Research groups who develop thin films need a sputter coater with a load lock, on its own rack stand. It lays metal and insulating films on one wafer at a time in high vacuum. The main chamber must stay pumped while wafers are changed, because every venting costs hours and brings in moisture.

One person runs it, standing, in an ordinary laboratory. They must see into the chamber, clean it by hand, and later add instruments of their own without sending the chamber away. High voltage, heat and moving parts must be safe if a vessel is opened or the water fails.

We expect to sell 30 a year. It is a premium instrument: clean vacuum and easy service count for more than price.

| Need | Target or limit |
|---|---|
| Wafer | 150 mm |
| Sources, both ready in one vacuum | one conducting at 500 W DC, one insulating at 250 W RF; stock targets 50.8 x 3.18 mm |
| Target centre to wafer centre | 200 to 300 mm, adjustable by 25 mm under vacuum |
| Wafer | heated to 450 °C, turned at 10 to 25 rpm |
| Base pressure | 1e-6 mbar or lower |
| Output | 1 wafer an hour |
| Space for a later port | 150 mm across |
| Loading height | up to 1.5 m |
| Room in use, display in working position | 2.0 x 1.25 x 1.85 m |
| Mass | up to 320 kg |
| Mains | 230 V, single phase, 16 A |
| Site lines, all 6 mm tube | deionised water 20 °C at 3.4 bar, argon 1.5 bar, nitrogen, air 6 bar |
| Rack units, EIA-310 | RF supply with tuner 3 U, DC supply 1 U, 2 U free |
| Outside surfaces within reach | below 60 °C |

## Design

**Six jobs round one wafer**

The chamber needs a door, two sources, a lock, a place for gauges, and a free place for the later port. That makes six sides. A welded cylinder with nozzles would fix all of this for life, so I want bolted panels on a common frame.

A square has too few sides. An octagon of the same 526 mm across flats has sides of 218 mm. With the 88 mm that corner posts and seals take, 130 mm is left, and the 160 mm wafer carrier can't pass. A hexagon's sides are 304 mm, with frame openings of 216 x 350. Hexagon it is.

The frame carries eight O-ring joints, one for each panel and plate, and must itself be tight. Bolted posts would add leak paths and welded ones would pull out of true, so I mill it in one piece from a 6061 ring forging. Most of the metal becomes chips; at 30 a year I accept that. Six panels and two plates, also 6061, screw onto it.

The panels are 12 mm thick. Over the seal's 232 mm width, air bends a blank one to 0.52 x 0.101 x 232² / 12² = 20 MPa, so strength would allow less. The blind threads decide: an M5 hole with its core is 9.6 deep and leaves 2.4 toward the vacuum.

Air holds the door with 206 x 314 mm x 0.101 MPa, about 6.5 kN. The latches therefore only have to start the O-ring. The hinge bushes are slotted by 0.15 so that the door lies flat on its seal.

**Face down, sources below**

With the sources above, flakes from shields and shutters would fall on the film. I hang the wafer face down and sputter upward. Each head leans 35° from the vertical. Its axis meets the wafer's centre when the stage stands 42 mm up its 50 mm lift. From lift 15, where the wafer shutter begins to cover fully, to lift 50, the distance runs from 232 to 260 mm.

Each head has a copper cathode with samarium-cobalt magnets, an earthed shield 2 mm away, and PEEK insulation. Water carries off 780 W, the DC supply's full output, with an 11 K rise at 1 L/min. A PEEK baffle leaves 0.5 mm along the channel's floor and walls, so the water runs fast there. I estimate the copper wall at about 60 K over the water at 780 W; that needs a test. The water is live at one end, so liners give it a 25 mm insulated path, and a conductivity switch watches its purity.

**Turning, lifting and heating from the roof**

The stage hangs from a flange on the water-cooled top plate. A shaft through a rubbing seal would leak and wear at 25 rpm, so a magnet coupling turns it through a closed can. A stepper drives it by a 3:1 toothed belt.

A welded bellows seals the lift. Air pulls on its mean diameter of 45.5 mm with 165 N. A hand wheel on an M10 screw is enough: the 1.5 mm pitch holds the load by itself, and 50 mm takes 33 turns. With the wheel close above its bearing, the crank grip would pass the raised belt cover at 6 mm and could pinch the fingers that turn it. The screw is therefore 75 mm longer, and the wheel's rim turns 25 mm above the raised cover. Two 12 mm rods guide the carriage, and their bronze bushes are also the end stops.

The heater is a flat FeCrAl track of 2.6 ohm on a quartz window. At 48 V it gives 48² / 2.6 = 886 W. Mains voltage could strike a glow in the argon; 48 V is too low for that.

**Getting a wafer in**

The lock's main cavity is 220 x 220 x 57 mm, or 2.8 litres, against about 67 inside the frame. With a 70 L/s turbo pump of its own it should pump quickly.

The fork must travel 436 mm. A rod sliding through an O-ring would wipe air and moisture in with each wafer. I put the rod in a closed tube and drag it with ring magnets in a hand sleeve.

A bought gate valve would add its length to that travel, so the gate drops into a 34 mm pocket in the lock body. Its seat is on the chamber's side: a vented lock presses it shut. An air cylinder of 63 bore gives 1,560 N at 5 bar. Through a 6° wedge on PEEK pads it presses the plate straight onto its seat, and the wedge is meant to hold when the air fails.

**A stand low enough to load**

Scroll pump with its valves (427 mm), chamber turbo (199 mm) and 9 U of rack units (400 mm) in one column would put the lock's top at about 1.53 m. Two bays side by side bring it to 1.35 m. The scroll pump and the chamber's turbo go left and the rack units right, in 40 mm aluminium profile on four levelling castors. Two cross rails carry the chamber through the table.

**Making and buying**

Thirty a year doesn't pay for casting tools, and cast walls may be porous. Vacuum bodies are milled; shafts, glands and earth shields are turned from stainless steel; sheet covers, shutter blades and head brackets are laser-cut and bent where needed. Source bodies are brazed with their water and gas tubes in one piece. The chamber's panels and plates are anodised outside, with their vacuum faces masked. Screws in blind holes in the vacuum are vented.

I buy pumps, gauges, valves, feedthroughs, bearings, magnets, supplies, computer and display arm.

**Order of assembly**

The stand comes first, then frame and bottom plate on the table. The panels follow, then the lock, which is screwed on from inside the chamber before the top plate closes it, then the door. Sources and stage are built on the bench, and wing nuts hold them so that they come off for cleaning. Then come transfer arm and gate, the last through its hatch. The other pumps, services, racks and wiring finish it, before a helium leak test and proof of every interlock.

**Check against the brief**

- Wafer: met; the carrier's pocket is 150.8 mm.
- Two sources: met for target size and supplies (780 W DC, 300 W RF); cooling to be tested.
- Distance: met, 232 to 260 mm, adjustable by 28.
- Heat: to be tested; I aim at 500 °C. Rotation: designed for 5 to 28 rpm, to be tested under vacuum.
- Base pressure: to be tested; I aim at 5e-7 mbar.
- Output: to be tested; I expect a wafer each half hour.
- Later port: met, a blank panel over a 216 x 350 opening.
- Chamber pumped while wafers are changed: designed for, with lock and gate; the gate's leak rate is to be tested.
- Seeing in and cleaning by hand: met, with a window 54 mm across flats in the door and a 190 x 298 doorway.
- Loading height: met, 1.35 m.
- Room: met, about 1.8 x 1.1 x 1.71 m. The display swung right out takes more.
- Mass: estimated at 265 kg; to be weighed.
- Mains: met; 12 A behind the contactor and 3 A before it make 15 A.
- Site lines: met, all on 6 mm tube.
- Rack: met; 3 U stay free, though a new unit needs its own runners.
- Outside temperature: to be tested; I estimate 46 °C in the middle of the stage flange.
- Safety: designed for except for stored heat, to be proved on each machine. The sputter supplies and heater are released only with vacuum, water flow and pure water, and the gate gets air only with both vessels pumped. The controller and the stop button alone would let the stage turn while the door is open, so the chamber's vacuum switch also releases the stepper driver. The driver draws 1.3 A and the switch carries 1 A, so a relay on the control board does the switching. The switch closes only below 10 mbar, where air still holds the door with 206 x 314 mm x 0.100 MPa, about 6.5 kN. Stored heat isn't covered yet: the heater stays hot after its power goes, and the model shows nothing that keeps the chamber from being vented then. The vent valve must stay shut until the heater's thermocouple reads cool.

Some trade-offs stay. The top plate's longest water bores are 515 mm at 8 mm diameter and pass screw counterbores at 2 mm, so the drill mustn't wander. The chamber's foot threads leave a 2 mm floor, and only with flat-bottomed holes. The gate rod's O-rings sit above the gate cylinder, which can be unscrewed and lowered only with the control chassis and the RF units out of the rack; otherwise the lock must come off. That falls short of the easy service asked for and stays open: the rack units must move about 6 U down to clear the cylinder's way. The display arm swivels but doesn't lift or tilt. The gate cylinder passes through the table, which ties the lock to its side.

design.py (build123d, millimetres) builds the pieces and their assembly, and ends with product, the parts list, where each made piece names the folder of its shop programs. Its other words: bodies: what moves as one, the first standing still; joins: how the copies of a body hold; joints: a tree, each at 0 in the pose drawn; stops: copies that meet at the end of a range; couples: gears, screws, belts and cables; followers: pushed along until they touch; springs: their two ends; order: each copy with the way it comes from, and how far; show: about six seconds of the product at work; comes_out: pulls right out; yearly: how many are made in a year; spec: the ratings, loads, sizes and flows of such a product; drives: what moves each axis; tools: tool points with their payload; harnesses: wires and cables with their ends, holds and runs, cut to length. Part 1 of 8:

FILE: design.py
"""Modular hexagonal PVD coater: two magnetrons, a heated rotating stage on a lift, and a load lock, on a two-bay rack stand."""
from contextlib import contextmanager
from math import acos, asin, atan2, copysign, cos, degrees, dist, hypot, radians, sin, tan

from build123d import *


def polar(radius, angle):
    return (radius * cos(radians(angle)), radius * sin(radians(angle)))


def circle_of(diameter, count, start=0):
    return [polar(diameter / 2, start + k * 360 / count) for k in range(count)]


def corners(x, y):
    return [(-x, -y), (x, -y), (x, y), (-x, y)]


def shifted(points, x, y):
    return [(u + x, v + y) for u, v in points]


# ---------------------------------------------------------------- standards
PITCH = {2.5: 0.45, 3: 0.5, 4: 0.7, 5: 0.8, 6: 1, 8: 1.25, 10: 1.5, 12: 1.75}
CORE = {2.5: 2.05, 3: 2.5, 4: 3.3, 5: 4.2, 6: 5, 8: 6.8, 10: 8.5, 12: 10.2}  # tapping drills
CLEAR = {2.5: 2.9, 3: 3.4, 4: 4.5, 5: 5.5, 6: 6.6, 8: 9}
SENSOR_NUTS = {5: (0.5, 7, 2.5), 8: (1, 13, 4)}  # fine pitch, flats, height
CAP_HEAD = {2.5: (4.5, 2), 3: (5.5, 2.5), 4: (7, 3), 5: (8.5, 4), 6: (10, 5), 8: (13, 6)}  # ISO 4762: head, key
BUTTON_HEAD = {3: (5.7, 2), 4: (7.6, 2.5), 5: (9.5, 3), 6: (10.5, 4), 8: (14, 5)}  # ISO 7380: head, key
BEARINGS = {"688": (8, 10.6, 16, 5), "6801": (12, 14.9, 21, 5), "6805": (25, 28.8, 37, 7)}  # bore, between the rings, outside, width
GROOVE = {1.5: (2, 1.15), 2.5: (3.3, 1.9), 3.53: (4.6, 2.7)}  # cord: width, depth; 24% squeeze to a metal stop
CORD = 3.53
DOVETAIL = (6, 60)  # a groove that keeps its cord: width of the floor, angle of the flanks
TIGHT, SNUG = 0.02, 0.01  # dowel holes and bearing seats are reamed so much under
PANE_PLAY, CUSHION_T = 0.3, 0.5  # glass rides between its O-ring and a PTFE cushion, off the metal
LEAD_IN = 0.5  # chamfer where a bush, bearing or seal enters
EDGE_BREAK = 0.3  # on the cut edges of panels, plates and bent pieces that are too large to tumble
PORT_D, PORT_T, PORT_BORE, PORT_SEAL = 42, 5, 14, (18, 2.5)  # the stage's small bolted port
PORT_SCREWS = circle_of(34, 4, 45)
PORT_STUB = 12.7  # half-inch weld stub of the feedthroughs
KF = {16: (30, 17.2, 20), 25: (40, 26.2, 28)}  # ISO 2861: outside, recess, tube
RING_WEB = 3.9  # KF and ISO centring rings
CF_D, CF_T, CF_WALL, CF_KNIFE, CF_GAP = 70, 12.7, 48.3, 41.9, 0.7  # CF40
CF_TIP, CF_FLOOR, CF_SLOPE, CF_SCREWS = 0.65, 1.2, 20, circle_of(58.7, 6)
ISO100_BORE, ISO100_SCREWS = 102, circle_of(145, 8, 22.5)
ISO63_SCREWS = circle_of(110, 4, 45)
KF25_BORE, KF25_SCREWS, KF25_NECK, PORT_CLAMP_T = 24, circle_of(48, 6), 18, 11  # KF25 wall port
HALF_CLAMP_SCREWS = [(x, y) for x, y in KF25_SCREWS if x > 0]
SOCKETS = {"C13": (25.4, 17.4, 17), "C19": (29.4, 21.4, 18), "D-sub 9": (18, 9, 6), "D-sub 15": (26, 9, 6), "JST XH 4": (12.6, 6, 5), "USB-A": (12.5, 5, 9),  # the plug's room: wide, high, deep
           "M8": (8, 7), "M12": (12, 9), "M12 power": (12, 9), "M23": (23, 12), "fitting": (6, 10)}  # across, deep
N_THREAD = (15.88, 1.058)  # 5/8-24 UNEF
G_EIGHTH, G_CORE, G_DEEP = (9.73, 0.907), 8.8, (7, 9)  # ISO 228 G1/8; its core hole; depths of thread and core hole
U, RACK_W, RACK_COLUMNS = 44.45, 482.6, 465  # EIA-310

# ---------------------------------------------------------------- stand
BAR, SLOT_W, SLOT_LIP, SLOT_FLOOR, CORE_D = 40, 8.2, 4.5, 8, 6.8  # 40 x 40 profile, slot 8; floor measured from the axis
BAY_W, BAY_H, RAIL_Y = 484, 802, 700
RAIL_X, POST_H = 2 * BAY_W + BAR, BAY_H + BAR
POST_X, POST_Y = (RAIL_X + BAR) / 2, (RAIL_Y + BAR) / 2
SIDE, FRONT = POST_X + BAR / 2, -POST_Y - BAR / 2
CASTOR_H, CASTOR_WHEEL, CASTOR_TRAIL, CASTOR_THREAD = 72, 50, 36, 28
LOW_Z = CASTOR_H + BAR / 2
HIGH_Z = LOW_Z + BAY_H + BAR
BAY_Z = (LOW_Z + HIGH_Z) / 2
ANCHOR_SCREW, ANCHOR_DRAW, CONE_TIP = 17, 0.8, 1.5  # from a rail's end; the notch's offset from the screw; the screw's flat tip
TABLE_T, TABLE_INSET = 5, 2
TABLE_Z = HIGH_Z + BAR / 2 + TABLE_T
TABLE_SCREWS = corners(POST_X, 250) + corners(410, POST_Y)
CABLE_HOLE_D, CABLE_HOLE_R = 56, 346
LOCK_HOLE, DISPLAY_HOLE = (300, 250), (482, -228)  # for hoses and leads
BEARER_X = 110  # the chamber's two cross rails, from its axis
COVER_T, COVER_INSET, BLOCK_H = 2, 4, 25
COVER_SCREW = 15  # from the frame
VENT_SLOT, VENT_PITCH, VENT_COUNT = (50, 5), (100, 30), (5, 23)
RACK_T, RACK_TOP = 3, BAY_Z + 9 * U
RACK_HOLES = {1: (-15.875, 15.875), 3: (-28.575, 28.575), 8: (-139.7, -38.1, 38.1, 139.7)}
STRIP_SCREWS = (-8 * U, 0, 8 * U)

# ---------------------------------------------------------------- chamber
AXIS_X = -136
APOTHEM, PANEL_T, FRAME_WALL = 263, 12, 35  # thicknesses
FRAME_A, MITRE_LAND = APOTHEM - PANEL_T, 0.5
BOTTOM_T, FRAME_H, TOP_T = 15, 414, 20
FRAME_Z = TABLE_Z + BOTTOM_T
PANEL_Z = FRAME_Z + FRAME_H / 2
ROOF_Z = FRAME_Z + FRAME_H + TOP_T
LOCK_FACE, SERVICE_FACE, BLANK_FACE, DOOR_FACE, SOURCE_FACES = 0, 60, 120, 240, (180, 300)
FACES = range(0, 360, 60)
WINDOW, PANEL_SEAL = (216, 350, 25), (232, 366, 33)  # wide, high, corner
PLATE_SEAL, FRAME_BORE = (224, 40), (FRAME_A - FRAME_WALL, 32)  # apothem, corner
PANEL_SCREWS = corners(129, 198) + [(-129, 0), (129, 0), (0, -200), (0, 200)]
PLATE_SCREWS = circle_of(532, 6, 30) + circle_of(486, 6, 12.5) + circle_of(486, 6, -12.5)
FOOT_SCREWS = corners(BEARER_X, 150)
PANEL_DOWELS, PLATE_DOWELS, DOWEL_IN, DOWEL_OUT = [(-129, 40), (129, 40)], circle_of(510, 2, 20), 7, 5  # dowels 5 x 12
EARTH_AT = (0, -190)  # the chamber's earth screw, under the bottom plate
PUMP_BOSS_D, PUMP_BOSS_H, PUMP_THREAD = 175, 6, 14.5  # the turbos' M8 screws engage over 1.5 diameters
RELIEF_W, RELIEF_DEEP = 216, 4  # finger reliefs under the source panels
PEEP_AT, PEEP_SEAT, PEEP_T, PEEP_SEAL, PEEP_SCREWS = (0, -166), 22.4, 3, (16, 1.5), circle_of(30, 6)
ROOF_WAY_D, ROOF_WAY_R = 8, 143  # three gun-drilled bores lead the water in a U round the stage's seat, so far from the axis
ROOF_WAYS = [(face, side * ROOF_WAY_R, round(APOTHEM + ROOF_WAY_R * tan(radians(angle)) + ROOF_WAY_D / 2))  # face, place across it, length: in, out, plugged
             for face, side, angle in ((SERVICE_FACE, 1, 60), (SERVICE_FACE, -1, 30), (LOCK_FACE, -1, 60))]

# ---------------------------------------------------------------- door
DOOR_W, DOOR_H, DOOR_T = 232, 340, 15
DOORWAY, DOOR_SEAL = (190, 298, 20), (206, 314, 28)
HINGE_X, HINGE_OUT, HINGE_YS, HINGE_T, KNUCKLE_H, DOOR_SWING = -131, 15, (-107, 107), 4, 28, 110
HINGE_SCREWS, LEAF_SCREWS = [(0, -29), (0, 29)], [(25, -15), (25, 15)]
KNUCKLE_R, HINGE_H, HEEL, HINGE_BUSH_D, HINGE_SLOT = 8, 44, 8.5, 11, 6.1  # heel: from the pin to the stop
DOOR_FLOAT = 0.15  # hinges and latches hold the door so far off the panel, with its O-ring squeezed 0.6; the vacuum draws it home
LATCH_X, LATCH_OUT, LATCH_YS, LATCH_SWING = 112, 41, (-140, 142), 45
LATCH_REACH, LATCH_ANGLE = 21, -45  # pivot to cross pin
LATCH_W, LEVER_W, TONGUE_W, WAVE_GAP = 30, 18, 8, 0.6
LATCH_FOOT, LATCH_STOP, LATCH_REST, KEEPER_FOOT, KEEPER_SLOT = 3, 8, LATCH_OUT - DOOR_T - 5, 14, 22
LATCH_SCREWS, KEEPER_SCREWS = shifted(corners(19.5, 21), -27, 0), [(16, -22.5), (16, 22.5)]
VIEW_Y, VIEW_RING_T, PANE_D, PANE_T, PANE_SEAL = 38, 4, 76, 6, (64, 2.5)
VIEW_SCREWS = circle_of(89, 6)
VIEW_KNOB_Y, VIEW_SWING, WINDOW_BLADE_Z, WINDOW_SPINDLE_SEALS = 104, 62, -5, (7, 11.5)
VIEW_KNOB_NECK = (22, 15)

# ---------------------------------------------------------------- shutters
SPINDLE_D, SPINDLE_FLATS, BLADE_T, SHUTTER_SWING = 8, 6, 1, 100
SPINDLE_GROUND, SPINDLE_BORE, SPINDLE_BUSH, KNOB_FLAT = 7.94, 8.1, (10, 4), 12
KNOB_SCREW, SCREW_FLAT = 11, 3.2
STOP_R, STOP_PIN = 6.5, 2.5  # the pin that runs in each knob's arc slot

# ---------------------------------------------------------------- sources (x across the flange, y up, z out of the panel)
SOURCE_Y, SOURCE_FLANGE, SOURCE_T = -48, (170, 180, 20), 12
SOURCE_HOLE, SOURCE_SEAL = (118, 126, 15), (128, 136, 20)
SOURCE_STUDS = [(x, y) for y in (-77, 77) for x in (-72, 0, 72)]
HANDLE_PITCH, SOURCE_HANDLE_Y = 94, 66
SHUTTER_AT, GLAND_TOP, POWER_AT = (50, 19), 30, (-25, -41)
TUBE_D, TUBE_BORE, TUBE_BEND, TUBE_Y, TUBE_SLANT = 6, 4, 12, 20, 20
TAILS = {"Water inlet tube": (-7, 34, 38), "Water outlet tube": (7, 54, 56), "Gas tube": (21, 28, 36)}  # x, stand-off, drop
BRACKET_X, BRACKET_T, BRACKET_FOOT, TENON = -19, 6, (-20, 8), 3
HEAD_TILT, HEAD_AT = 35, (0, 12, -116)  # the target's seat
TARGET_D, TARGET_T = 50.8, 3.18
CATHODE_D, CATHODE_H, YOKE_T, INSULATOR_T, HEAD_BASE_T, DARK_SPACE = 68, 18, 5, 12, 17, 2
INSULATOR_Z = -CATHODE_H - YOKE_T - INSULATOR_T
HEAD_BACK = INSULATOR_Z - HEAD_BASE_T
HEAD_FLAT, TUBE_SOCKET, TUBE_LEVEL = 24, 6, HEAD_BACK + 5
STUD_END = HEAD_BACK - 22
STUD_SLEEVE = (STUD_END + 3, INSULATOR_Z + 4)
WATER_HOLES, GAS_HOLE = [(-7, 9), (7, 9)], (-21, 11)
MAGNET_H, MAGNET_PLAY, RING_MAGNETS = 15, 0.3, circle_of(40, 12)  # the pockets are so much deeper, and the yoke closes on the copper
CHANNEL, CHANNEL_GAP, BAFFLE_FOOT, BAFFLE_SHORT = (6, 15), 0.5, (7, 2), 30  # wide, deep; the gap round the baffle; its foot; degrees left open at each end
CATHODE_SCREWS, CLAMP_SCREWS, HEAD_SCREWS = circle_of(60, 4), circle_of(60, 4, 45), corners(14, 17)
FEED_SCREW_Z, FEED_FLAT = -52, 2  # where the strap lies under the feedthrough's pin
STRAP_BOX_X, STRAP_BOX_Y, STRAP_BOX_Z = (-35, 10), (-57, -26), (-93, -30)  # the earthed housing round strap and stud
STRAP_BOX_SCREWS, STRAP_COVER_SCREWS = [(12, 0), (26, 0)], [(-28, -88.5), (0, -50)]
PIN_TUBE_D, PIN_TUBE_BORE, PIN_TUBE_Z = 14, 11, (-44, -13.5)
WATER_SEAL_D, CATHODE_SEAL, FEED_SEAL = 10, (51, 1.5), (14, 1.5)
LINER_D, LINER_SEAT, LINER_Z = 6, 6.2, (INSULATOR_Z - 8, -CATHODE_H)  # water meets earthed metal only 25 from the cathode, and 8 from any seal
BLADE_GAP, BLADE_BEND = 13.5, -27  # the shutter above the seat, and where its tab turns up

# ---------------------------------------------------------------- stage (z from the chamber's roof)
STAGE_D, STAGE_T, STAGE_HOLE, STAGE_SEAL = 300, 12, 236, (247, CORD)
STAGE_STUDS, STAGE_POSTS, STAGE_POST_H = circle_of(276, 4, 45), corners(54, 127), 70
POST_FLATS = 15
STAGE_KEY = [polar(138, 20)]  # a dowel lets the flange down only one way round
STAGE_HANDLE_X, STAGE_HANDLE_PITCH = 113, 70
WAFER_SHUTTER_AT, THERMOCOUPLE_AT, HEATER_FEED_AT = polar(100, 214), (2, -55), (55, -8)
STAGE_PORTS = [WAFER_SHUTTER_AT, THERMOCOUPLE_AT, HEATER_FEED_AT]
NECK_TOP, NECK_SEAL = 55.3, (28, 2.5)
NECK_HOLE, NECK_FLATS, NECK_KEY_H = 25.2, 22, 9  # two flats key the lift, and with it the index, to the flange
LIFT_BASE_Z, LIFT_BASE_T, BELLOWS_H, CARRIAGE_T, LIFT = NECK_TOP + CF_GAP, 26, 20, 13, 50
BELLOWS_Z, BELLOWS_D, BELLOWS_BORE = LIFT_BASE_Z + LIFT_BASE_T, 54, 37
CARRIAGE_Z = BELLOWS_Z + BELLOWS_H
DRIVE_Z = CARRIAGE_Z + CARRIAGE_T
BUSH_COLLAR, YOKE_BLOCK_T = 4, 15
YOKE_BLOCK_Z = DRIVE_Z + BUSH_COLLAR + LIFT
LIFT_W, LIFT_BACK, GUIDES, GUIDE_D, LEAD_AT, LEAD_D = 62, 90, [(-20, 56), (20, 56)], 12, (0, 76), 10
RIM_NOTCHES, RIM_NOTCH = circle_of(CF_D, 6, 165)[:4], (5, 8)  # in the rims of base and carriage: across, high
GUIDE_GROUND, GUIDE_THREAD, GUIDE_BUSH_D = GUIDE_D - 0.04, 12, GUIDE_D + 4  # rods and screw run in air, on PTFE grease
PRESS_WAY = 13  # through base and top block, so that anvil and press sleeve reach the inner rings of the screw's bearings
WHEEL_D, WHEEL_Z, CRANK_AT = 72, YOKE_BLOCK_Z + YOKE_BLOCK_T + 76, polar(29, -30)  # the rim turns 25 above the raised belt cover
WHEEL_HUB, WHEEL_SCREW = 20, 5.5
DRIVE_SCREWS, DRIVE_SEAL, DRIVE_FLANGE_T, DRIVE_FLAT = circle_of(48, 4, 45), (28, 2.5), 22, 27
MAGNET_Z, COUPLING_H, TOP_BEARING_Z = 32, 20, 58  # from the drive's foot
KEY_PIN, KEY_SLOT = 2.5, (2.6, 5)  # both magnets are keyed, and their four poles lock at each half turn, at which the holder is alike
INNER_KEY_Z, OUTER_KEY_Z = MAGNET_Z + 3, MAGNET_Z + COUPLING_H - 3
DRIVE_BORE, DRIVE_CAN_D, END_FLOAT = 21.02, 24.98, 0.2  # the bearings' standing rings slide on by hand
MOTOR_PLATE_Z, MOTOR_PLATE_T, BELT_Z, BELT_W = 45, 6, 53, 6
MOTOR_Y, MOTOR_SCREWS = -97, corners(23.57, 23.57)  # NEMA 23
BELT_PITCH, TOOTH_GAP, PULLEY_TEETH = 3, 1.9, (20, 60)  # HTD 318-3M
HOOD_W, HOOD_FRONT, HOOD_BACK, HOOD_H = 76, -134, 35, 36
HOOD_SCREWS = (-26, -110)
WAFER_D, WAFER_T, CARRIER_D, CARRIER_T = 150, 0.675, 160, 5
SEAT_Z, BRIDGE_Z, BRIDGE_T, HOLDER_R = -96, -77, 4, 91
HANDOVER = 15  # the lift at which the fork passes under the carrier
LEDGE_SCREWS = [(-7, 86), (7, 86)]
SPOKE_W, LEDGE_RIM, LEDGE_CONE = 5, 5, 70
WELD_LIP = 0.35  # under three plies thick, so that it melts together with the bellows' end diaphragm
WELD_RELIEF = (BELLOWS_BORE + 2 * WELD_LIP + GROOVE[1.5][0] - 1.5, 1.5)  # the groove that leaves this lip
SCALE_Y, SCALE_W, SCALE_T, TICK = 77, 14, 1, (0.15, 0.3)  # the lift's scale, read at the carriage's top
SCALE_SCREWS = [(SCALE_Y, LIFT_BASE_Z + LIFT_BASE_T / 2), (SCALE_Y, YOKE_BLOCK_Z + YOKE_BLOCK_T / 2)]
SCALE_TICKS = [(DRIVE_Z + k, 12 if k == HANDOVER else 3 if k % 5 else 5 if k % 10 else 7) for k in range(LIFT + 1)]  # height, length
ROTOR_D, INDEX_Z, INDEX_GAP, INDEX_L = 46, 32, 0.5, 20  # a sensor finds the turn at which the fork passes the holder
HEATER_D, HEATER_BORE, HEATER_POSTS = 184, 30, circle_of(164, 3, 30)  # the heater hangs under the flange
POST_D, POST_BORE, POST_HEAD_T, HEATER_FLOAT, PILLAR = 5, 3.2, 1, 0.3, (10, 5.2)  # the screws clamp only three sleeves, on whose heads the stack lies loose
POST_PLAY, POST_SLOT = POST_D + 1, (POST_D + 3, POST_D + 0.1)  # holes in quartz and nitride; radial slots centre shield and can as they grow 0.9
PILLAR_H, SHIELD_T, CAN_T, SPACER_H, HEATER_T, QUARTZ_T, WASHER_T = 3, 0.5, 0.6, 4, 4, 2, 0.5
SHIELD_Z = -HEATER_FLOAT - PILLAR_H - SHIELD_T
CAN_Z, CAN_D, CAN_H, CAN_CORNER, CAN_BORE = SHIELD_Z - PILLAR_H - CAN_T, 188, 41, 3, 44  # the raised holder turns 3 within the can's skirt
HEATER_Z = CAN_Z - SPACER_H - HEATER_T
SHIELD_HOLES = {5: [THERMOCOUPLE_AT], 20: [HEATER_FEED_AT]}
TRACK_W, TRACK_T, TRACK_PITCH, TRACK_GROOVE = 2.7, 0.5, 7, (4.8, 0.7)  # 2.6 ohm: 900 W at 48 V, too few volts to strike a glow in argon
TRACK_RADII = [24 + k * TRACK_PITCH for k in range(8)]
HEATER_PIN_D, HEATER_PINS, HEATER_PIN_Z, HEATER_FEED_TOP = 2.4, [(-TRACK_PITCH / 2, 0), (TRACK_PITCH / 2, 0)], (-6, STAGE_T + 46), STAGE_T + 22
TERMINALS, TERMINAL_W, TERMINAL_Y, TERMINAL_H, TERMINAL_SCREW = shifted(HEATER_PINS, *HEATER_FEED_AT), 5.5, (-3, 5), 13, 10.5
THERMOCOUPLE_IN, CUT_OUT_AT, CUT_OUT_SCREWS = 2.5, (70, 85), [(-16, 0), (16, 0)]
WAFER_BLADE_Z, WAFER_GLAND_TOP, WAFER_SWING = -104, 46, 135
WAFER_BLADE_R, WAFER_BLADE_LOBE = 67, 36  # the blade reaches so much further toward each source

# ---------------------------------------------------------------- load lock (x from the chamber panel, z from the lock's top)
LOCK_X, LOCK_Z = AXIS_X + APOTHEM, ROOF_Z - 58
LOCK_L, LOCK_W, LOCK_H, GATE_BOX_L, GATE_BOX_H = 367, 300, 78, 75, 137
LID_X, LID, LID_T, LID_CORNER = 197, (244, 286), 12, 20
CAVITY, CAVITY_DEEP, LID_SEAL = (220, 220, 25), 57, (232, 232, 31)
LID_STUDS, LID_HANDLE_Y = corners(88, 130), 130
LID_SWITCH, LID_SWITCH_X, LID_SWITCH_SCREWS = (36, 11, 13), 171, [(-11, 0), (11, 0)]  # behind the lock, with its magnet on the lid's edge
SLIT, SLIT_Z = (176, 24, 10), -27
LOCK_SEAL, LOCK_SEAL_Z = (224, 120, 16), -68
LOCK_SCREWS = [(y, z) for y in (-97, 97) for z in (-25, -68, -111)]
LOCK_DOWELS = [(-125, LOCK_SEAL_Z), (125, LOCK_SEAL_Z)]  # they keep the fork in line with the stage
GATE_SEAT, GATE_BACK, GATE_POCKET_W, GATE_STROKE = 21, 55, 224, 60  # the pocket's two walls
GATE_X = (GATE_SEAT + GATE_BACK) / 2
GATE_W, GATE_T, GATE_FOOT, GATE_SEAL = 202, 11, -51, (190, 36, 16)
PAD_D, PAD_H, PAD_PROUD, PAD_Y = 10, 5, 1, 94
WEDGE_ANGLE, WEDGE_TRAVEL, WEDGE_FOOT, WEDGE_TOP = 6, 14, -60, -15  # self-locking; it lifts the gate 1.5 off its seat
GATE_HEAD, RAMP_PADS, HANGERS = (17, 17), [(-52, 0), (52, 0)], [(-75, -11), (75, -11)]  # on the ramp: the head's underside and reach, pads, shoulder screws
HANGER_D, HANGER_L, HANGER_THREAD, WEDGE_BUSH, GATE_SPRING = 6, 60, 9.5, (10, 16), (9.5, 1, 27)  # ISO 7379; spring: outside, wire, length when shut
WEDGE_SEAT, WEDGE_SCREW_WAY, ROD_THREAD = WEDGE_FOOT + 14, 12, 14  # one screw, reached through the hatch, holds the wedge on the rod's end
GATE_COVER, HATCH_STUDS = (8, 73), [(36, -130), (36, 130)]
BONNET, BONNET_T, BONNET_H, BONNET_SEAL = (66, 270, 10), 8, 36, (46, 236, 16)
BONNET_SCREWS, CYLINDER_SCREWS = corners(22, 126), corners(16, 72)
CYLINDER_W, CYLINDER_H, PISTON_ROD, GATE_BUSH = 176, 240, 16, (20, 10)
PISTON, PISTON_SPARE = (40, 86), 3  # oval, as large as a bore of 63; the wedge ends the stroke, so much before the piston would
SIDE_PORT, LOCK_PUMP_BORE = (137, -40), 70
LOCK_PUMP_X, LOCK_GAUGE_AT = 208, (290, 4)
LOCK_PORTS = {"Vent valve": (130, -40), "Vacuum switch": (294, -40), "Relief valve": (212, -40)}  # in the lock's back
ARM_Z, ARM_TUBE_D, ARM_TUBE_BORE, ARM_L, ARM_ROD_D, ARM_FLAT = -25, 35, 32, 714, 16, 5
ARM_FLANGE_T, ARM_SCREWS, ARM_SEAL = 12, corners(28, 15), (36, 2.5)
PARK_X = 173  # the fork's middle, drawn back
TRANSFER = PARK_X + APOTHEM
SLEEVE_X, SLEEVE_L, SLEEVE_D = 965, 96, 57
COLLAR_D, COLLAR_T, COLLAR_SLIT, COLLAR_SCREW, COLLAR_SEAT = 56, 12, 1.5, -22.5, 6
FORK_T, FORK_SCREWS, FORK_PINS = 3, (98, 114), corners(*polar(CARRIER_D / 2 + 2.8, 35))
ROD_GROUND, ROD_BUSH = ARM_ROD_D - 0.06, (24, 50)
ROD_START = PARK_X + 90
STRUT_W, STRUT_T, STRUT_SCREWS, STRUT_SLOT = 70, 5, (-20, 20), (32, 5, 60)  # slot: long, wide, from the upper bend
HOME_SWITCH_AT = (23, -23)  # it feels the parked sleeve's magnets, and only then can the gate move

# ---------------------------------------------------------------- display
ARM_FOOT, ARM_ELBOW, ELBOW_Z, SHOULDER_Z = (447, -287), (638, -180), TABLE_Z + 228, TABLE_Z + 320
SCREEN_AT, SCREEN_TURN, SCREEN_TILT, SCREEN = (724, -492, TABLE_Z + 200), -32.5, 19, (540, 344, 52)
ARM_FOOT_SCREWS, VESA = [(10, -42), (10, 22)], corners(50, 50)

# ---------------------------------------------------------------- rack units and services
STOP_AT, RACK_HANDLE_X = (129, 4), 212
TRAY_W, TRAY_H, TRAY_L, TRAY_T, BACK_T = 400, 116, 420, 1.5, 2
SHELF_RAILS, SHELF, SHELF_T = (-420, -100), (400, 660), 4
SHELF_X = sum(SHELF_RAILS) / 2
TRANSFORMER_AT, TRANSFORMER_FEET = (260, 20), corners(60, 102)
ISOLATOR_Z, ISOLATOR_BOX, ISOLATOR_X, ISOLATOR_SCREWS = 760, (80, 125, 85), 22, [(0, -75), (0, 75)]  # outside the back right post, clear of the side cover
RUNNER_T, RUNNER_H, RUNNER_X, RUNNER_SCREWS = 2, 42, 23, (-15, -33)  # x from the posts' middle, z from the unit's underside
RUNNERS = {"Wide runner": 77, "Narrow runner": 49.5}
LACING_T, LACING_LEG, LACING_FOOT, LACING_SLOT, LACING_PITCH = 2, 24, 32, (3, 8), 14  # slotted angles to which the cables are tied
LACING_AT, TABLE_BAR_Y = (50, 140), 215  # across the runners behind the rack units, and under the table
LACING_SPAN, TABLE_BAR_SPAN = POST_X - 2 * LACING_AT[0], POST_X - AXIS_X - BEARER_X
BULKHEAD_HOLE, LUG_Z, N_PLUG_L, HOSE_FLANGE_L, TIE_H = 16.3, 8, 28, 22, 5
RG400_D, RG393_D = 5, 9.9  # the thicker coax carries the 8 A that flow behind the matching network


# ================================================================ features
CUT, KEEP = Mode.SUBTRACT, Mode.INTERSECT
CENTRE = [(0, 0)]
UP, DOWN, LEFT, RIGHT, FORE, AFT = (0, 0, 1), (0, 0, -1), (-1, 0, 0), (1, 0, 0), (0, -1, 0), (0, 1, 0)
ON_BASE = (Align.CENTER, Align.CENTER, Align.MIN)
ALONG_X = Plane.YZ  # sketch x, y = y, z
ALONG_Y = Plane.XZ  # sketch x, y = x, z; heights run toward -y


def rod(d, z0, z1, at=CENTRE, on=Plane.XY, mode=Mode.ADD):
    with Locations(*[on.location * Pos(x, y, min(z0, z1)) for x, y in at]):
        Cylinder(d / 2, abs(z1 - z0), align=ON_BASE, mode=mode)


def bore(d, z0, z1, at=CENTRE, on=Plane.XY):
    rod(d, z0, z1, at, on, CUT)


def tapped(size, z0, z1, at=CENTRE, on=Plane.XY):
    """Blind threads from z0 to z1, with the core hole two pitches deeper."""
    bore(size, z0, z1, at, on)
    bore(CORE[size], z1, z1 + 2 * PITCH[size] * (1 if z1 > z0 else -1), at, on)


def reamed(d, z0, z1, at=CENTRE, on=Plane.XY):
    """Blind reamed holes from z0 to z1, with the pilot hole 1 deeper."""
    bore(d, z0, z1, at, on)
    bore(round(d - 0.2, 1), z1, z1 + (1 if z1 > z0 else -1), at, on)


def lead_in(d, z, into, at=CENTRE):
    """The chamfer at the mouth of a seat."""
    for x, y in at:
        turned((0, z), (d + 2 * LEAD_IN, z), (d, z + into * LEAD_IN), (0, z + into * LEAD_IN), on=Plane((x, y, 0)), mode=CUT)


def dowel_seats(z, into, at, on=Plane.XY):
    """The slip holes over dowels that are pressed into the other piece."""
    bore(5.1, z, z + into * (DOWEL_OUT + 0.5), at, on)


def countersunk(size, z0, z1, at=CENTRE, on=Plane.XY):
    """Clearance holes for ISO 10642 screws whose heads lie flush at z0."""
    bore(CLEAR[size], z0, z1, at, on)
    with Locations(*[on.location * Pos(x, y, z0) * Rot(180 * (z1 < z0), 0, 0) for x, y in at]):
        Cone(1.12 * size, size / 2, 0.62 * size, align=ON_BASE, mode=CUT)


def counterbored(size, z0, z1, at=CENTRE, on=Plane.XY, deep=None):
    """Clearance holes for ISO 4762 screws whose heads are sunk from z0."""
    bore(CLEAR[size], z0, z1, at, on)
    bore(CAP_HEAD[size][0] + 1, z0, z0 + (deep or size) * (1 if z1 > z0 else -1), at, on)


def raised(sketch, z0, z1, on=Plane.XY, mode=Mode.ADD):
    extrude(sketch.moved(on.location * Pos(0, 0, min(z0, z1))), abs(z1 - z0), dir=on.z_dir, mode=mode)


def oblong(w, h, r=0, at=CENTRE):
    with BuildSketch() as sketch:
        with Locations(*at):
            RectangleRounded(w, h, r) if r else Rectangle(w, h)
    return sketch.sketch


def hexagon(apothem, r=0, at=CENTRE):
    """Flats toward x, corners toward y."""
    with BuildSketch() as sketch:
        with Locations(*at):
            RegularPolygon(apothem, 6, major_radius=False, rotation=30)
        if r:
            fillet(sketch.vertices(), r)
    return sketch.sketch


def outline(*points):
    """A polygon; a third number rounds that corner."""
    with BuildSketch() as sketch:
        with BuildLine():
            Polyline(*[p[:2] for p in points], close=True)
        make_face()
        for x, y, r in (p for p in points if len(p) == 3):
            fillet(sketch.vertices().sort_by_distance((x, y, 0))[0], r)
    return sketch.sketch


def arc_slot(radius, start, sweep, width):
    with BuildSketch() as sketch:
        SlotArc(Edge.make_three_point_arc(*[polar(radius, start + sweep * k / 2) for k in range(3)]), width)
    return sketch.sketch


def folded(t, r, *points):
    """The section of a sheet of thickness t, bent with inside radius r along a middle line."""
    line = [Vector(*p) for p in points]
    ways = [(b - a).normalized() for a, b in zip(line, line[1:])]
    sides = {1: [], -1: []}
    for point, before, after in zip(line, ways[:1] + ways, ways + ways[-1:]):
        mitre = Vector(0, 0, 1).cross(before + after) * (t / 2 / (1 + before.dot(after)))
        turn = before.cross(after).Z
        for side, edge in sides.items():
            corner = point + mitre * side
            edge.append((corner.X, corner.Y, r if turn * side > 0 else r + t) if abs(turn) > 1e-6 else (corner.X, corner.Y))
    return outline(*sides[1], *sides[-1][::-1])


def dress(sheet, t, edge_break):
    """Breaks both edges of a bent sheet's outline; 0 leaves them as cut."""
    rims = [edge for face in sheet.faces() if 2 * face.area > t * face.outer_wire().length for edge in face.outer_wire().edges()]
    if edge_break:
        chamfer([edge for edge in rims if rims.count(edge) == 1], edge_break)


def block(x0, x1, y0, y1, z0, z1, r=0, mode=Mode.ADD):
    raised(oblong(abs(x1 - x0), abs(y1 - y0), r, [((x0 + x1) / 2, (y0 + y1) / 2)]), z0, z1, mode=mode)


def turned(*profile, on=Plane.XY, mode=Mode.ADD):
    """Revolves (diameter, height) points."""
    section = outline(*[(d / 2, *rest) for d, *rest in profile])
    revolve(section.moved(on.location * Plane.XZ.location).faces(), Axis(on.origin, on.z_dir), mode=mode)


def piped(d, inside, radius, *points):
    """A tube along straight runs with bends of one radius."""
    with BuildLine() as path:
        FilletPolyline(*points, radius=radius)
    with BuildSketch(Plane(points[0], z_dir=Vector(points[1]) - Vector(points[0]))) as section:
        Circle(d / 2)
        if inside:
            Circle(inside / 2, mode=CUT)
    sweep(section.sketch, path.wire())


def groove(seal, z, into, at=CENTRE, on=Plane.XY):
    """An O-ring's groove in the face at z: seal is (bore, cord), or (wide, high, corner) of its middle line."""
    width, depth = GROOVE[seal[1] if len(seal) == 2 else CORD]
    with BuildSketch() as sketch:
        with Locations(*at):
            for side, mode in ((width, Mode.ADD), (-width, CUT)):
                if len(seal) == 2:
                    Circle((sum(seal) + side) / 2, mode=mode)
                else:
                    RectangleRounded(seal[0] + side, seal[1] + side, seal[2] + side / 2, mode=mode)
    raised(sketch.sketch, z, z + into * depth, on, CUT)


def dovetail(seal, on=Plane.XY):
    """A groove that keeps its cord, in the face in which the plane lies."""
    path, depth = oblong(*seal).face().outer_wire().moved(on.location), GROOVE[CORD][1]
    with BuildSketch(Plane(path @ 0, x_dir=on.z_dir.cross(path % 0), z_dir=path % 0)) as section:
        Trapezoid(DOVETAIL[0], depth, DOVETAIL[1], align=(Align.CENTER, Align.MAX))
    sweep(section.sketch, path, mode=CUT)
    bore(DOVETAIL[0] + 0.5, 0, -depth, [(0, -seal[1] / 2)], on)  # where the cutter goes in


def wall_port(z0, z1, thread, at, on=Plane.XY):
    """Bore, recess and six threads of a KF25 wall port in the face at z0; a C clamp takes two of them."""
    into = 1 if z1 > z0 else -1
    bore(KF25_BORE, z0, z1, at, on)
    bore(KF[25][1], z0, z0 + into * 2.5, at, on)
    tapped(5, z0, z0 + into * thread, [hole for x, y in at for hole in shifted(KF25_SCREWS, x, y)], on)


def kf25_flange(neck=KF25_NECK):
    """A unit's KF25 flange, whose face is z 0, and the neck round which its clamp goes."""
    outside, recess, _ = KF[25]
    turned((0, 2.5), (recess, 2.5), (recess, 0), (outside, 0), (outside, 3), (27, 3 + 6.5 * tan(radians(15))), (27, neck), (0, neck))


def small_port(z0, z1, at, on=Plane.XY):
    """Bore, groove and threads of the small bolted port in the face at z0."""
    into = 1 if z1 > z0 else -1
    bore(PORT_BORE, z0, z1, at, on)
    groove(PORT_SEAL, z0, into, at, on)
    tapped(4, z0, z0 + into * 7, [hole for x, y in at for hole in shifted(PORT_SCREWS, x, y)], on)


def port_flange():
    rod(PORT_D, 0, PORT_T)
    bore(CLEAR[4], 0, PORT_T, PORT_SCREWS)


def kf_stub(size, length, on):
    """A KF flange whose face lies in the plane, on a tube that reaches back by length."""
    outside, recess, tube = KF[size]
    turned((0, 0), (outside, 0), (outside, -3), (tube, -3 - (outside - tube) / 2 * tan(radians(15))), (tube, -length), (0, -length), on=on)
    bore(recess, 0, -2.5, on=on)
    bore(size - 1, 0, -length, on=on)


def viewport_seat(top, x, y):
    """Opening, pane recess, groove and threads of a hexagonal viewport in a plate from z 0 to top."""
    raised(hexagon(27, 8, [(x, y)]), 0, top, mode=CUT)
    bore(PANE_D + 0.5, top, top - CUSHION_T - PANE_T - PANE_PLAY, [(x, y)])
    groove(PANE_SEAL, top - CUSHION_T - PANE_T, -1, [(x, y)])
    tapped(5, top, top - 7.5, shifted(VIEW_SCREWS, x, y))


def side_plane(angle, distance, z=0):
    """A chamber face: x to the right and y up as seen from outside, z outward."""
    return Plane((*polar(distance, angle), z), x_dir=(*polar(1, angle + 90), 0), z_dir=(*polar(1, angle), 0))


def facing(point, way, row=None):
    return Plane(point, x_dir=row, z_dir=way)


def sockets(table, boss=0):
    """A unit's sockets, each (plug, plane of its mouth); round ones stand on a boss."""
    for plug, mouth in table.values():
        *across, deep = SOCKETS.get(plug) or SOCKETS[plug.rpartition(" ")[0]]
        if len(across) == 2:
            raised(oblong(*across, 1), 0, -deep, mouth, CUT)
            contacts = [(k * across[0] / 3.6, 0) for k in (-1, 0, 1)]
        else:
            if boss:
                rod(across[0] + 4, 0, -boss, on=mouth)
            bore(*across, 0, -deep, on=mouth)
            contacts = circle_of(0.42 * across[0], int(plug[-1]), 45) if plug != "fitting" else []
        if contacts:
            rod(1, -1, -deep, contacts, mouth)


def n_jack(on):
    """It stands 18 out of the face in which the plane lies."""
    turned((0, 0), (13.5, 0), (13.5, 6), (N_THREAD[0], 6), (N_THREAD[0], 16), (13.8, 16), (13.8, 18), (8.3, 18), (8.3, 9), (3, 9), (3, 14), (0, 14), on=on)


# ================================================================ standard parts
def make_ring(outside, inside, height):
    with BuildPart() as ring:
        rod(outside, 0, height)
        if inside:
            bore(inside, 0, height)
    return ring.part


def make_cap_screw(size, length):
    head, key = CAP_HEAD[size]
    with BuildPart() as screw:
        turned((0, -length), (size, -length), (size, 0), (head, 0), (head, 0.9 * size), (0.9 * head, size), (0, size))
        raised(hexagon(key / 2), 0.45 * size, size, mode=CUT)
    return screw.part


def make_button_screw(size, length):
    head, key = BUTTON_HEAD[size]
    with BuildPart() as screw:
        turned((0, -length), (size, -length), (size, 0), (head, 0), (head, 0.1 * size), (0.8 * head, 0.36 * size), (1.25 * key, 0.55 * size), (0, 0.55 * size))
        raised(hexagon(key / 2), 0.2 * size, 0.55 * size, mode=CUT)
    return screw.part


def make_sunk_screw(size, length):
    with BuildPart() as screw:
        turned((0, -length), (size, -length), (size, -0.62 * size), (2.24 * size, 0), (0, 0))
        raised(hexagon(BUTTON_HEAD[size][1] / 2), -0.44 * size, 0, mode=CUT)
    return screw.part


def make_vented(screw):
    """A screw for use in vacuum: the blind hole is pumped out through it."""
    with BuildPart() as vented:
        add(screw)
        bore(1, -50, 10)
    return vented.part


def make_e_clip():
    with BuildPart() as clip:
        rod(12, 0, 0.7)
        bore(6, 0, 0.7)
        raised(outline((0, -2.6), (2, -2.6), (7, -4), (7, 4), (2, 2.6), (0, 2.6)), 0, 0.7, mode=CUT)
    return clip.part


def make_bush(outside, inside, length, mouth=0.3):
    """A bush to press in, with a lead-in at each end."""
    with BuildPart() as bush:
        turned((inside, mouth), (inside + 2 * mouth, 0), (outside - LEAD_IN, 0), (outside, LEAD_IN), (outside, length - LEAD_IN),
               (outside - LEAD_IN, length), (inside + 2 * mouth, length), (inside, length - mouth))
    return bush.part


def make_set_screw(size, length):
    with BuildPart() as screw:
        rod(size, -length, 0)
        raised(hexagon(size / 4), -size / 2, 0, mode=CUT)
    return screw.part


def make_cone_screw(size, length):
    """ISO 4027; its flanks meet at z 0."""
    top = CONE_TIP / 2 + length
    with BuildPart() as screw:
        turned((0, CONE_TIP / 2), (CONE_TIP, CONE_TIP / 2), (size, size / 2), (size, top), (0, top))
        raised(hexagon(size / 4), top - size / 2, top, mode=CUT)
    return screw.part


def make_shoulder_screw():
    """z 0 is the shoulder; the thread lies below it."""
    with BuildPart() as screw:
        turned((0, -HANGER_THREAD), (5, -HANGER_THREAD), (5, 0), (HANGER_D, 0), (HANGER_D, HANGER_L), (10, HANGER_L), (10, HANGER_L + 4.5), (0, HANGER_L + 4.5))
        raised(hexagon(1.5), HANGER_L + 2, HANGER_L + 4.5, mode=CUT)
    return screw.part


def make_wing_nut():
    with BuildPart() as nut:
        turned((0, 0), (10, 0), (8, 6.5), (0, 6.5))
        for side in (-1, 1):
            raised(outline((side * 3, 1.5), (side * 9.5, 6), (side * 13.4, 13, 1.5), (side * 7.5, 13, 2), (side * 3, 6)), -1, 1, ALONG_Y)
        bore(5, 0, 6.5)
    return nut.part


def make_nut(size, flats, height):
    with BuildPart() as nut:
        raised(hexagon(flats / 2), 0, height)
        bore(size, 0, height)
    return nut.part


def make_o_ring(inside, cord):
    with BuildPart() as ring:
        Torus((inside + cord) / 2, cord / 2)
    return ring.part


def make_laid_o_ring(middle):
    """An O-ring as it lies in a groove that isn't round."""
    path = middle.face().outer_wire()
    with BuildPart() as ring:
        with BuildSketch(Plane(path @ 0, z_dir=path % 0)):
            Circle(CORD / 2)
        sweep(path=path)
    return ring.part


def make_inner_ring(bearing):
    inside, between, _, width = BEARINGS[bearing]
    return make_ring(between, inside, width)


def make_outer_ring(bearing):
    _, between, outside, width = BEARINGS[bearing]
    return make_ring(outside, between + 0.1, width)


def make_centring_ring(lip, outside):
    """A KF or ISO centring ring with its O-ring, as clamped; the web starts at z 0."""
    with BuildPart() as ring:
        rod(lip, -2, RING_WEB + 2)
        rod(outside, 0, RING_WEB)
        bore(lip - 2, -2, RING_WEB + 2)
    return ring.part


def make_bridge_handle():
    with BuildPart() as handle:
        raised(outline((-56, 0), (-56, 14), (-44, 37, 5), (44, 37, 5), (56, 14), (56, 0), (38, 0), (38, 30, 4), (-38, 30, 4), (-38, 0)), -11, 11, ALONG_Y)
        raised(outline((-11, 0), (11, 0), (8, 37, 2), (-8, 37, 2)), -56, 56, ALONG_X, KEEP)
        counterbored(5, 37, 0, [(-HANDLE_PITCH / 2, 0), (HANDLE_PITCH / 2, 0)], deep=31)
    return handle.part


def make_stud(size, length):
    with BuildPart() as stud:
        rod(size, -length, 0)
    return stud.part


# ================================================================ stand
def profile_section():
    lip = BAR / 2 - SLOT_LIP
    half = [(SLOT_W / 2, BAR / 2), (SLOT_W / 2, lip), (10, lip), (10, 13), (5, SLOT_FLOOR)]
    slot = outline(*half, *[(-x, y) for x, y in half[::-1]])
    with BuildSketch() as section:
        RectangleRounded(BAR, BAR, 4)
        with PolarLocations(0, 4):
            add(slot, mode=CUT)
        with Locations(*corners(15, 15)):
            RectangleRounded(6, 6, 2, mode=CUT)
        Circle(CORE_D / 2, mode=CUT)
    return section.sketch


def profile(length, anchored=()):
    """A length of slotted profile along z; anchored: the ends (-1, 1) that take an anchor's set screw in the -y slot."""
    raised(profile_section(), -length / 2, length / 2)
    if anchored:
        bore(6, 0, SLOT_FLOOR, [(0, end * (length / 2 - ANCHOR_SCREW)) for end in anchored], ALONG_Y)


def make_corner_post():
    with BuildPart() as post:
        profile(POST_H, [1])
        tapped(12, -POST_H / 2, CASTOR_THREAD - POST_H / 2)
    return post.part


def make_centre_post():
    with BuildPart() as post:
        profile(BAY_H, [-1, 1])
    return post.part


def make_long_rail():
    with BuildPart() as rail:
        profile(RAIL_X, [-1, 1])
    return rail.part


def make_cross_rail():
    with BuildPart() as rail:
        profile(RAIL_Y, [-1, 1])
    return rail.part


def make_bearer():
    with BuildPart() as rail:
        profile(RAIL_Y, [-1, 1])
        bore(CLEAR[8], BAR / 2, -BAR / 2, [(0, y) for _, y in FOOT_SCREWS[1:3]], ALONG_Y)
    return rail.part


def make_top_side_rail():
    with BuildPart() as rail:
        profile(RAIL_Y + 2 * BAR)
    return rail.part


def make_end_cap():
    with BuildPart() as cap:
        raised(oblong(BAR, BAR, 4), 0, 3)
        chamfer(cap.edges().group_by(Axis.Z)[-1], 1)
        rod(CORE_D + 0.04, -10, 0)
    return cap.part


def make_anchor():
    """Its shank lies in a rail's core (-z), its head behind the lips of the other rail's slot. The screw's cone bears on the notch's far flank."""
    notch = ANCHOR_DRAW - ANCHOR_SCREW
    with BuildPart() as anchor:
        turned((0, -26), (6.6, -26), (6.6, SLOT_LIP), (16, SLOT_LIP), (16, SLOT_LIP + 2.5), (10, SLOT_LIP + 5), (0, SLOT_LIP + 5))
        raised(outline((0, notch), (-4, notch + 4), (-4, notch - 4)), -4, 4, ALONG_X, CUT)
    return anchor.part


def make_slot_nut():
    """z 0 is the profile's face; the slot runs along x."""
    with BuildPart() as nut:
        turned((6, -3), (7.8, -3), (7.8, -SLOT_LIP), (17, -SLOT_LIP), (17, -7.5), (11.5, -10.5), (6, -10.5))
        block(-4, 4, -9, 9, 0, -11, mode=KEEP)
    return nut.part

def make_castor_body():
    with BuildPart() as body:
        turned((0, 10), (70, 10, 3), (70, 42, 20), (62, 65, 3), (54, 65), (54, 67), (58, 67), (58, CASTOR_H), (12, CASTOR_H), (12, CASTOR_H + 24), (0, CASTOR_H + 24))
        raised(outline((10, 18), (26, 18), (32, 13, 4), (52, 13, 7), (36, 63, 8), (10, 65)), -23, 23, ALONG_Y)
        block(9, 70, -13.5, 13.5, 0, CASTOR_WHEEL + 2, mode=CUT)
        block(-40, -26, -20, 20, 38, 55, mode=CUT)
        rod(8, -24, 24, [(CASTOR_TRAIL, CASTOR_WHEEL / 2)], ALONG_Y)
    return body.part


def make_castor_wheel():
    with BuildPart() as wheel:
        turned((8.1, -13), (CASTOR_WHEEL, -13, 3), (CASTOR_WHEEL, 13, 3), (8.1, 13))
    return wheel.part


def make_castor_pad():
    with BuildPart() as pad:
        rod(58, 4, 10)
        block(8, 40, -40, 40, 4, 10, mode=CUT)
    return pad.part


def make_castor_ratchet():
    with BuildPart() as ratchet:
        block(-30, -26, -18, 18, 50, 54)
        block(-54, -26, 4, 18, 39, 54, 3)
    return ratchet.part


def make_table_top():
    with BuildPart() as top:
        raised(oblong(2 * (SIDE - TABLE_INSET), -2 * (FRONT + TABLE_INSET), 4), 0, TABLE_T)
        bore(CABLE_HOLE_D, 0, TABLE_T, shifted(circle_of(2 * CABLE_HOLE_R, 6)[1:], AXIS_X, 0))
        bore(CABLE_HOLE_D + 14, 0, TABLE_T, [LOCK_HOLE])
        bore(36, 0, TABLE_T, [DISPLAY_HOLE])
        bore(176, 0, TABLE_T, [(AXIS_X, 0)])  # for the turbo
        bore(50, 0, TABLE_T, shifted([EARTH_AT], AXIS_X, 0))  # for the earth lead
        raised(oblong(68, CYLINDER_W + 20, 3, [(LOCK_X + GATE_X, 0)]), 0, TABLE_T, mode=CUT)
        bore(CLEAR[8], 0, TABLE_T, shifted(FOOT_SCREWS, AXIS_X, 0) + shifted(ARM_FOOT_SCREWS, *ARM_FOOT))
        countersunk(6, TABLE_T, 0, TABLE_SCREWS)
    return top.part


COVER_SCREWS = [(0, COVER_SCREW - BAY_H / 2), (RAIL_Y / 2 - COVER_SCREW, 0), (0, BAY_H / 2 - COVER_SCREW), (COVER_SCREW - RAIL_Y / 2, 0)]


def make_side_cover():
    with BuildPart() as cover:
        with BuildSketch():
            RectangleRounded(RAIL_Y - 2, BAY_H - 2, 2)
            with GridLocations(*VENT_PITCH, *VENT_COUNT):
                SlotOverall(*VENT_SLOT, mode=CUT)
            with Locations(*COVER_SCREWS):
                Circle(CLEAR[6] / 2, mode=CUT)
        extrude(amount=COVER_T)
    return cover.part


BLOCK_FACE, BLOCK_ENDS, BLOCK_SCREW = BAR / 2 - COVER_INSET - COVER_T, (-10, 22), 12


def make_cover_block():
    """Square bar that stands on a rail's slot; the cover lies on its -y face."""
    with BuildPart() as piece:
        block(*BLOCK_ENDS, -BLOCK_FACE, BLOCK_H - BLOCK_FACE, 0, BLOCK_H)
        bore(CLEAR[6], BLOCK_H, 0, [(BLOCK_SCREW, 0)])
        bore(6, BLOCK_FACE, BLOCK_FACE - BLOCK_H, [(0, COVER_SCREW)], ALONG_Y)
    return piece.part


STRIP_SECTION = [(0, 0), (16, 0), (16, 8), (4, 8, 1), (4, 28), (0, 28)]
STRIP_HOLES = [((BAY_W - RACK_COLUMNS) / 2, (unit - 8.5) * U + step) for unit in range(18) for step in RACK_HOLES[1]]


def make_rack_strip():
    """x from the post's face, y from the back of the panels; EIA-310 holes, tapped M6."""
    with BuildPart() as strip:
        raised(outline(*STRIP_SECTION), -9 * U, 9 * U)
        bore(6, 0, -8, STRIP_HOLES, ALONG_Y)
        bore(CLEAR[6], 0, 4, [(BAR / 2 - RACK_T, z) for z in STRIP_SCREWS], ALONG_X)
    return strip.part


def make_runner(piece):
    """An angle from a front post to the back one, on which a rack unit slides in."""
    half, edge = RAIL_Y / 2 - RUNNER_T / 2, 3 * RUNNER_T
    with BuildPart() as runner:
        raised(folded(RUNNER_T, RUNNER_T, (-10, -half), (RUNNER_X, -half), (RUNNER_X, half), (-10, half)), -edge, -RUNNER_H)
        raised(folded(RUNNER_T, RUNNER_T, (RUNNER_X, -edge), (RUNNER_X, -RUNNER_T / 2), (RUNNERS[piece], -RUNNER_T / 2)), edge - RAIL_Y / 2, RAIL_Y / 2 - edge, ALONG_Y)
        bore(CLEAR[6], -RAIL_Y / 2, RAIL_Y / 2, [(0, z) for z in RUNNER_SCREWS], ALONG_Y)
        if piece == "Wide runner":
            bore(CLEAR[6], -RUNNER_T, 0, corners(*LACING_AT)[1:3])
    return runner.part


def bar_screws(span):
    return [(-span / 2, 0), (span / 2, 0)]


def make_slotted_bar(span, edge_break):
    """One leg lies on z 0 and the other hangs from its +y edge; a tie passes through two slots."""
    mid, leg, half = LACING_T / 2, LACING_LEG / 2, span / 2 - LACING_FOOT
    with BuildSketch() as slots:
        with GridLocations(LACING_PITCH, 0, 2 * int(half / LACING_PITCH), 1):
            SlotOverall(*LACING_SLOT[::-1], rotation=90)
    with BuildPart() as bar:
        raised(folded(LACING_T, LACING_T, (-leg, mid), (leg, mid), (leg, -LACING_LEG)), -half, half, ALONG_X)
        block(-span / 2 - leg, span / 2 + leg, -leg, leg - 2.5 * LACING_T, 0, LACING_T, 3)
        raised(slots.sketch, 0, LACING_T, mode=CUT)
        raised(slots.sketch, -mid, mid, ALONG_Y.offset(-leg).shift_origin((0, leg, -leg)), CUT)
        bore(CLEAR[6], 0, LACING_T, bar_screws(span))
        dress(bar, LACING_T, edge_break)
    return bar.part


def rack_holes(units):
    return [(side * RACK_COLUMNS / 2, y) for side in (-1, 1) for y in RACK_HOLES[units]]


def rack_panel(units):
    """A 19 inch panel whose front is z 0."""
    raised(oblong(RACK_W, units * U - 0.8, 1), -RACK_T, 0)
    bore(7, -RACK_T, 0, rack_holes(units))


def make_rack_blank(units):
    with BuildPart() as blank:
        rack_panel(units)
    return blank.part


# ================================================================ chamber
def make_chamber_frame():
    """Six posts between two rings, from one ring forging."""
    width, depth = GROOVE[CORD]
    with BuildSketch() as plate_groove:
        add(hexagon(PLATE_SEAL[0] + width / 2, PLATE_SEAL[1] + width / 2))
        add(hexagon(PLATE_SEAL[0] - width / 2, PLATE_SEAL[1] - width / 2), mode=CUT)
    with BuildPart() as frame:
        raised(hexagon(FRAME_A), -FRAME_H / 2, FRAME_H / 2)
        raised(hexagon(*FRAME_BORE), -FRAME_H / 2, FRAME_H / 2, mode=CUT)
        for angle in FACES:
            face = side_plane(angle, FRAME_A)
            raised(oblong(*WINDOW), 0, -FRAME_WALL - 2, face, CUT)
            groove(PANEL_SEAL, 0, -1, on=face)
            tapped(6, 0, -12, PANEL_SCREWS, face)
            reamed(5 - TIGHT, 0, -DOWEL_IN, PANEL_DOWELS, face)
        for end in (-1, 1):
            raised(plate_groove.sketch, end * FRAME_H / 2, end * (FRAME_H / 2 - depth), mode=CUT)
            tapped(6, end * FRAME_H / 2, end * (FRAME_H / 2 - 13), PLATE_SCREWS)
            reamed(5 - TIGHT, end * FRAME_H / 2, end * (FRAME_H / 2 - DOWEL_IN), PLATE_DOWELS)
    return frame.part


def make_bottom_plate():
    with BuildPart() as plate:
        raised(hexagon(APOTHEM), 0, BOTTOM_T)
        for angle in SOURCE_FACES:
            raised(oblong(2 * RELIEF_DEEP, RELIEF_W, 3.5, [(APOTHEM, 0)]), 0, BOTTOM_T, Plane.XY.rotated((0, 0, angle)), CUT)
        rod(PUMP_BOSS_D, BOTTOM_T, BOTTOM_T + PUMP_BOSS_H)
        bore(ISO100_BORE, 0, BOTTOM_T + PUMP_BOSS_H)  # ISO-F 100 port
        tapped(8, 0, PUMP_THREAD, ISO100_SCREWS)
        tapped(8, 0, 10.5, FOOT_SCREWS)
        counterbored(6, 0, BOTTOM_T, PLATE_SCREWS, deep=6.5)
        tapped(6, 0, 10, [EARTH_AT])
        dowel_seats(BOTTOM_T, -1, PLATE_DOWELS)
    return plate.part


ROOF_PORTS = [(Plane(side_plane(face, APOTHEM, -TOP_T / 2).location * Pos(across, 0)), length) for face, across, length in ROOF_WAYS]


def make_top_plate():
    """Water-cooled; the stage flange lies on its bare seat and gives the heater's warmth up to it."""
    with BuildPart() as plate:
        raised(hexagon(APOTHEM), -TOP_T, 0)
        chamfer(plate.edges().group_by(Axis.Z)[0], 0.8)
        bore(STAGE_HOLE, -TOP_T, 0)
        groove(STAGE_SEAL, 0, -1)
        tapped(5, 0, -10, STAGE_STUDS)
        reamed(5 - TIGHT, 0, -DOWEL_IN, STAGE_KEY)
        counterbored(6, 0, -TOP_T, PLATE_SCREWS)
        dowel_seats(-TOP_T, 1, PLATE_DOWELS)
        bore(12, -TOP_T, 0, [PEEP_AT])
        bore(PEEP_SEAT, -PEEP_T - PANE_PLAY, 0, [PEEP_AT])
        groove(PEEP_SEAL, -PEEP_T, -1, [PEEP_AT])
        tapped(3, 0, -7, shifted(PEEP_SCREWS, *PEEP_AT))
        for mouth, length in ROOF_PORTS:
            pipe_port(ROOF_WAY_D, length, on=mouth)
            turned((0, -length), (ROOF_WAY_D, -length), (0, -length - 0.3 * ROOF_WAY_D), on=mouth, mode=CUT)  # the drill's point
    return plate.part
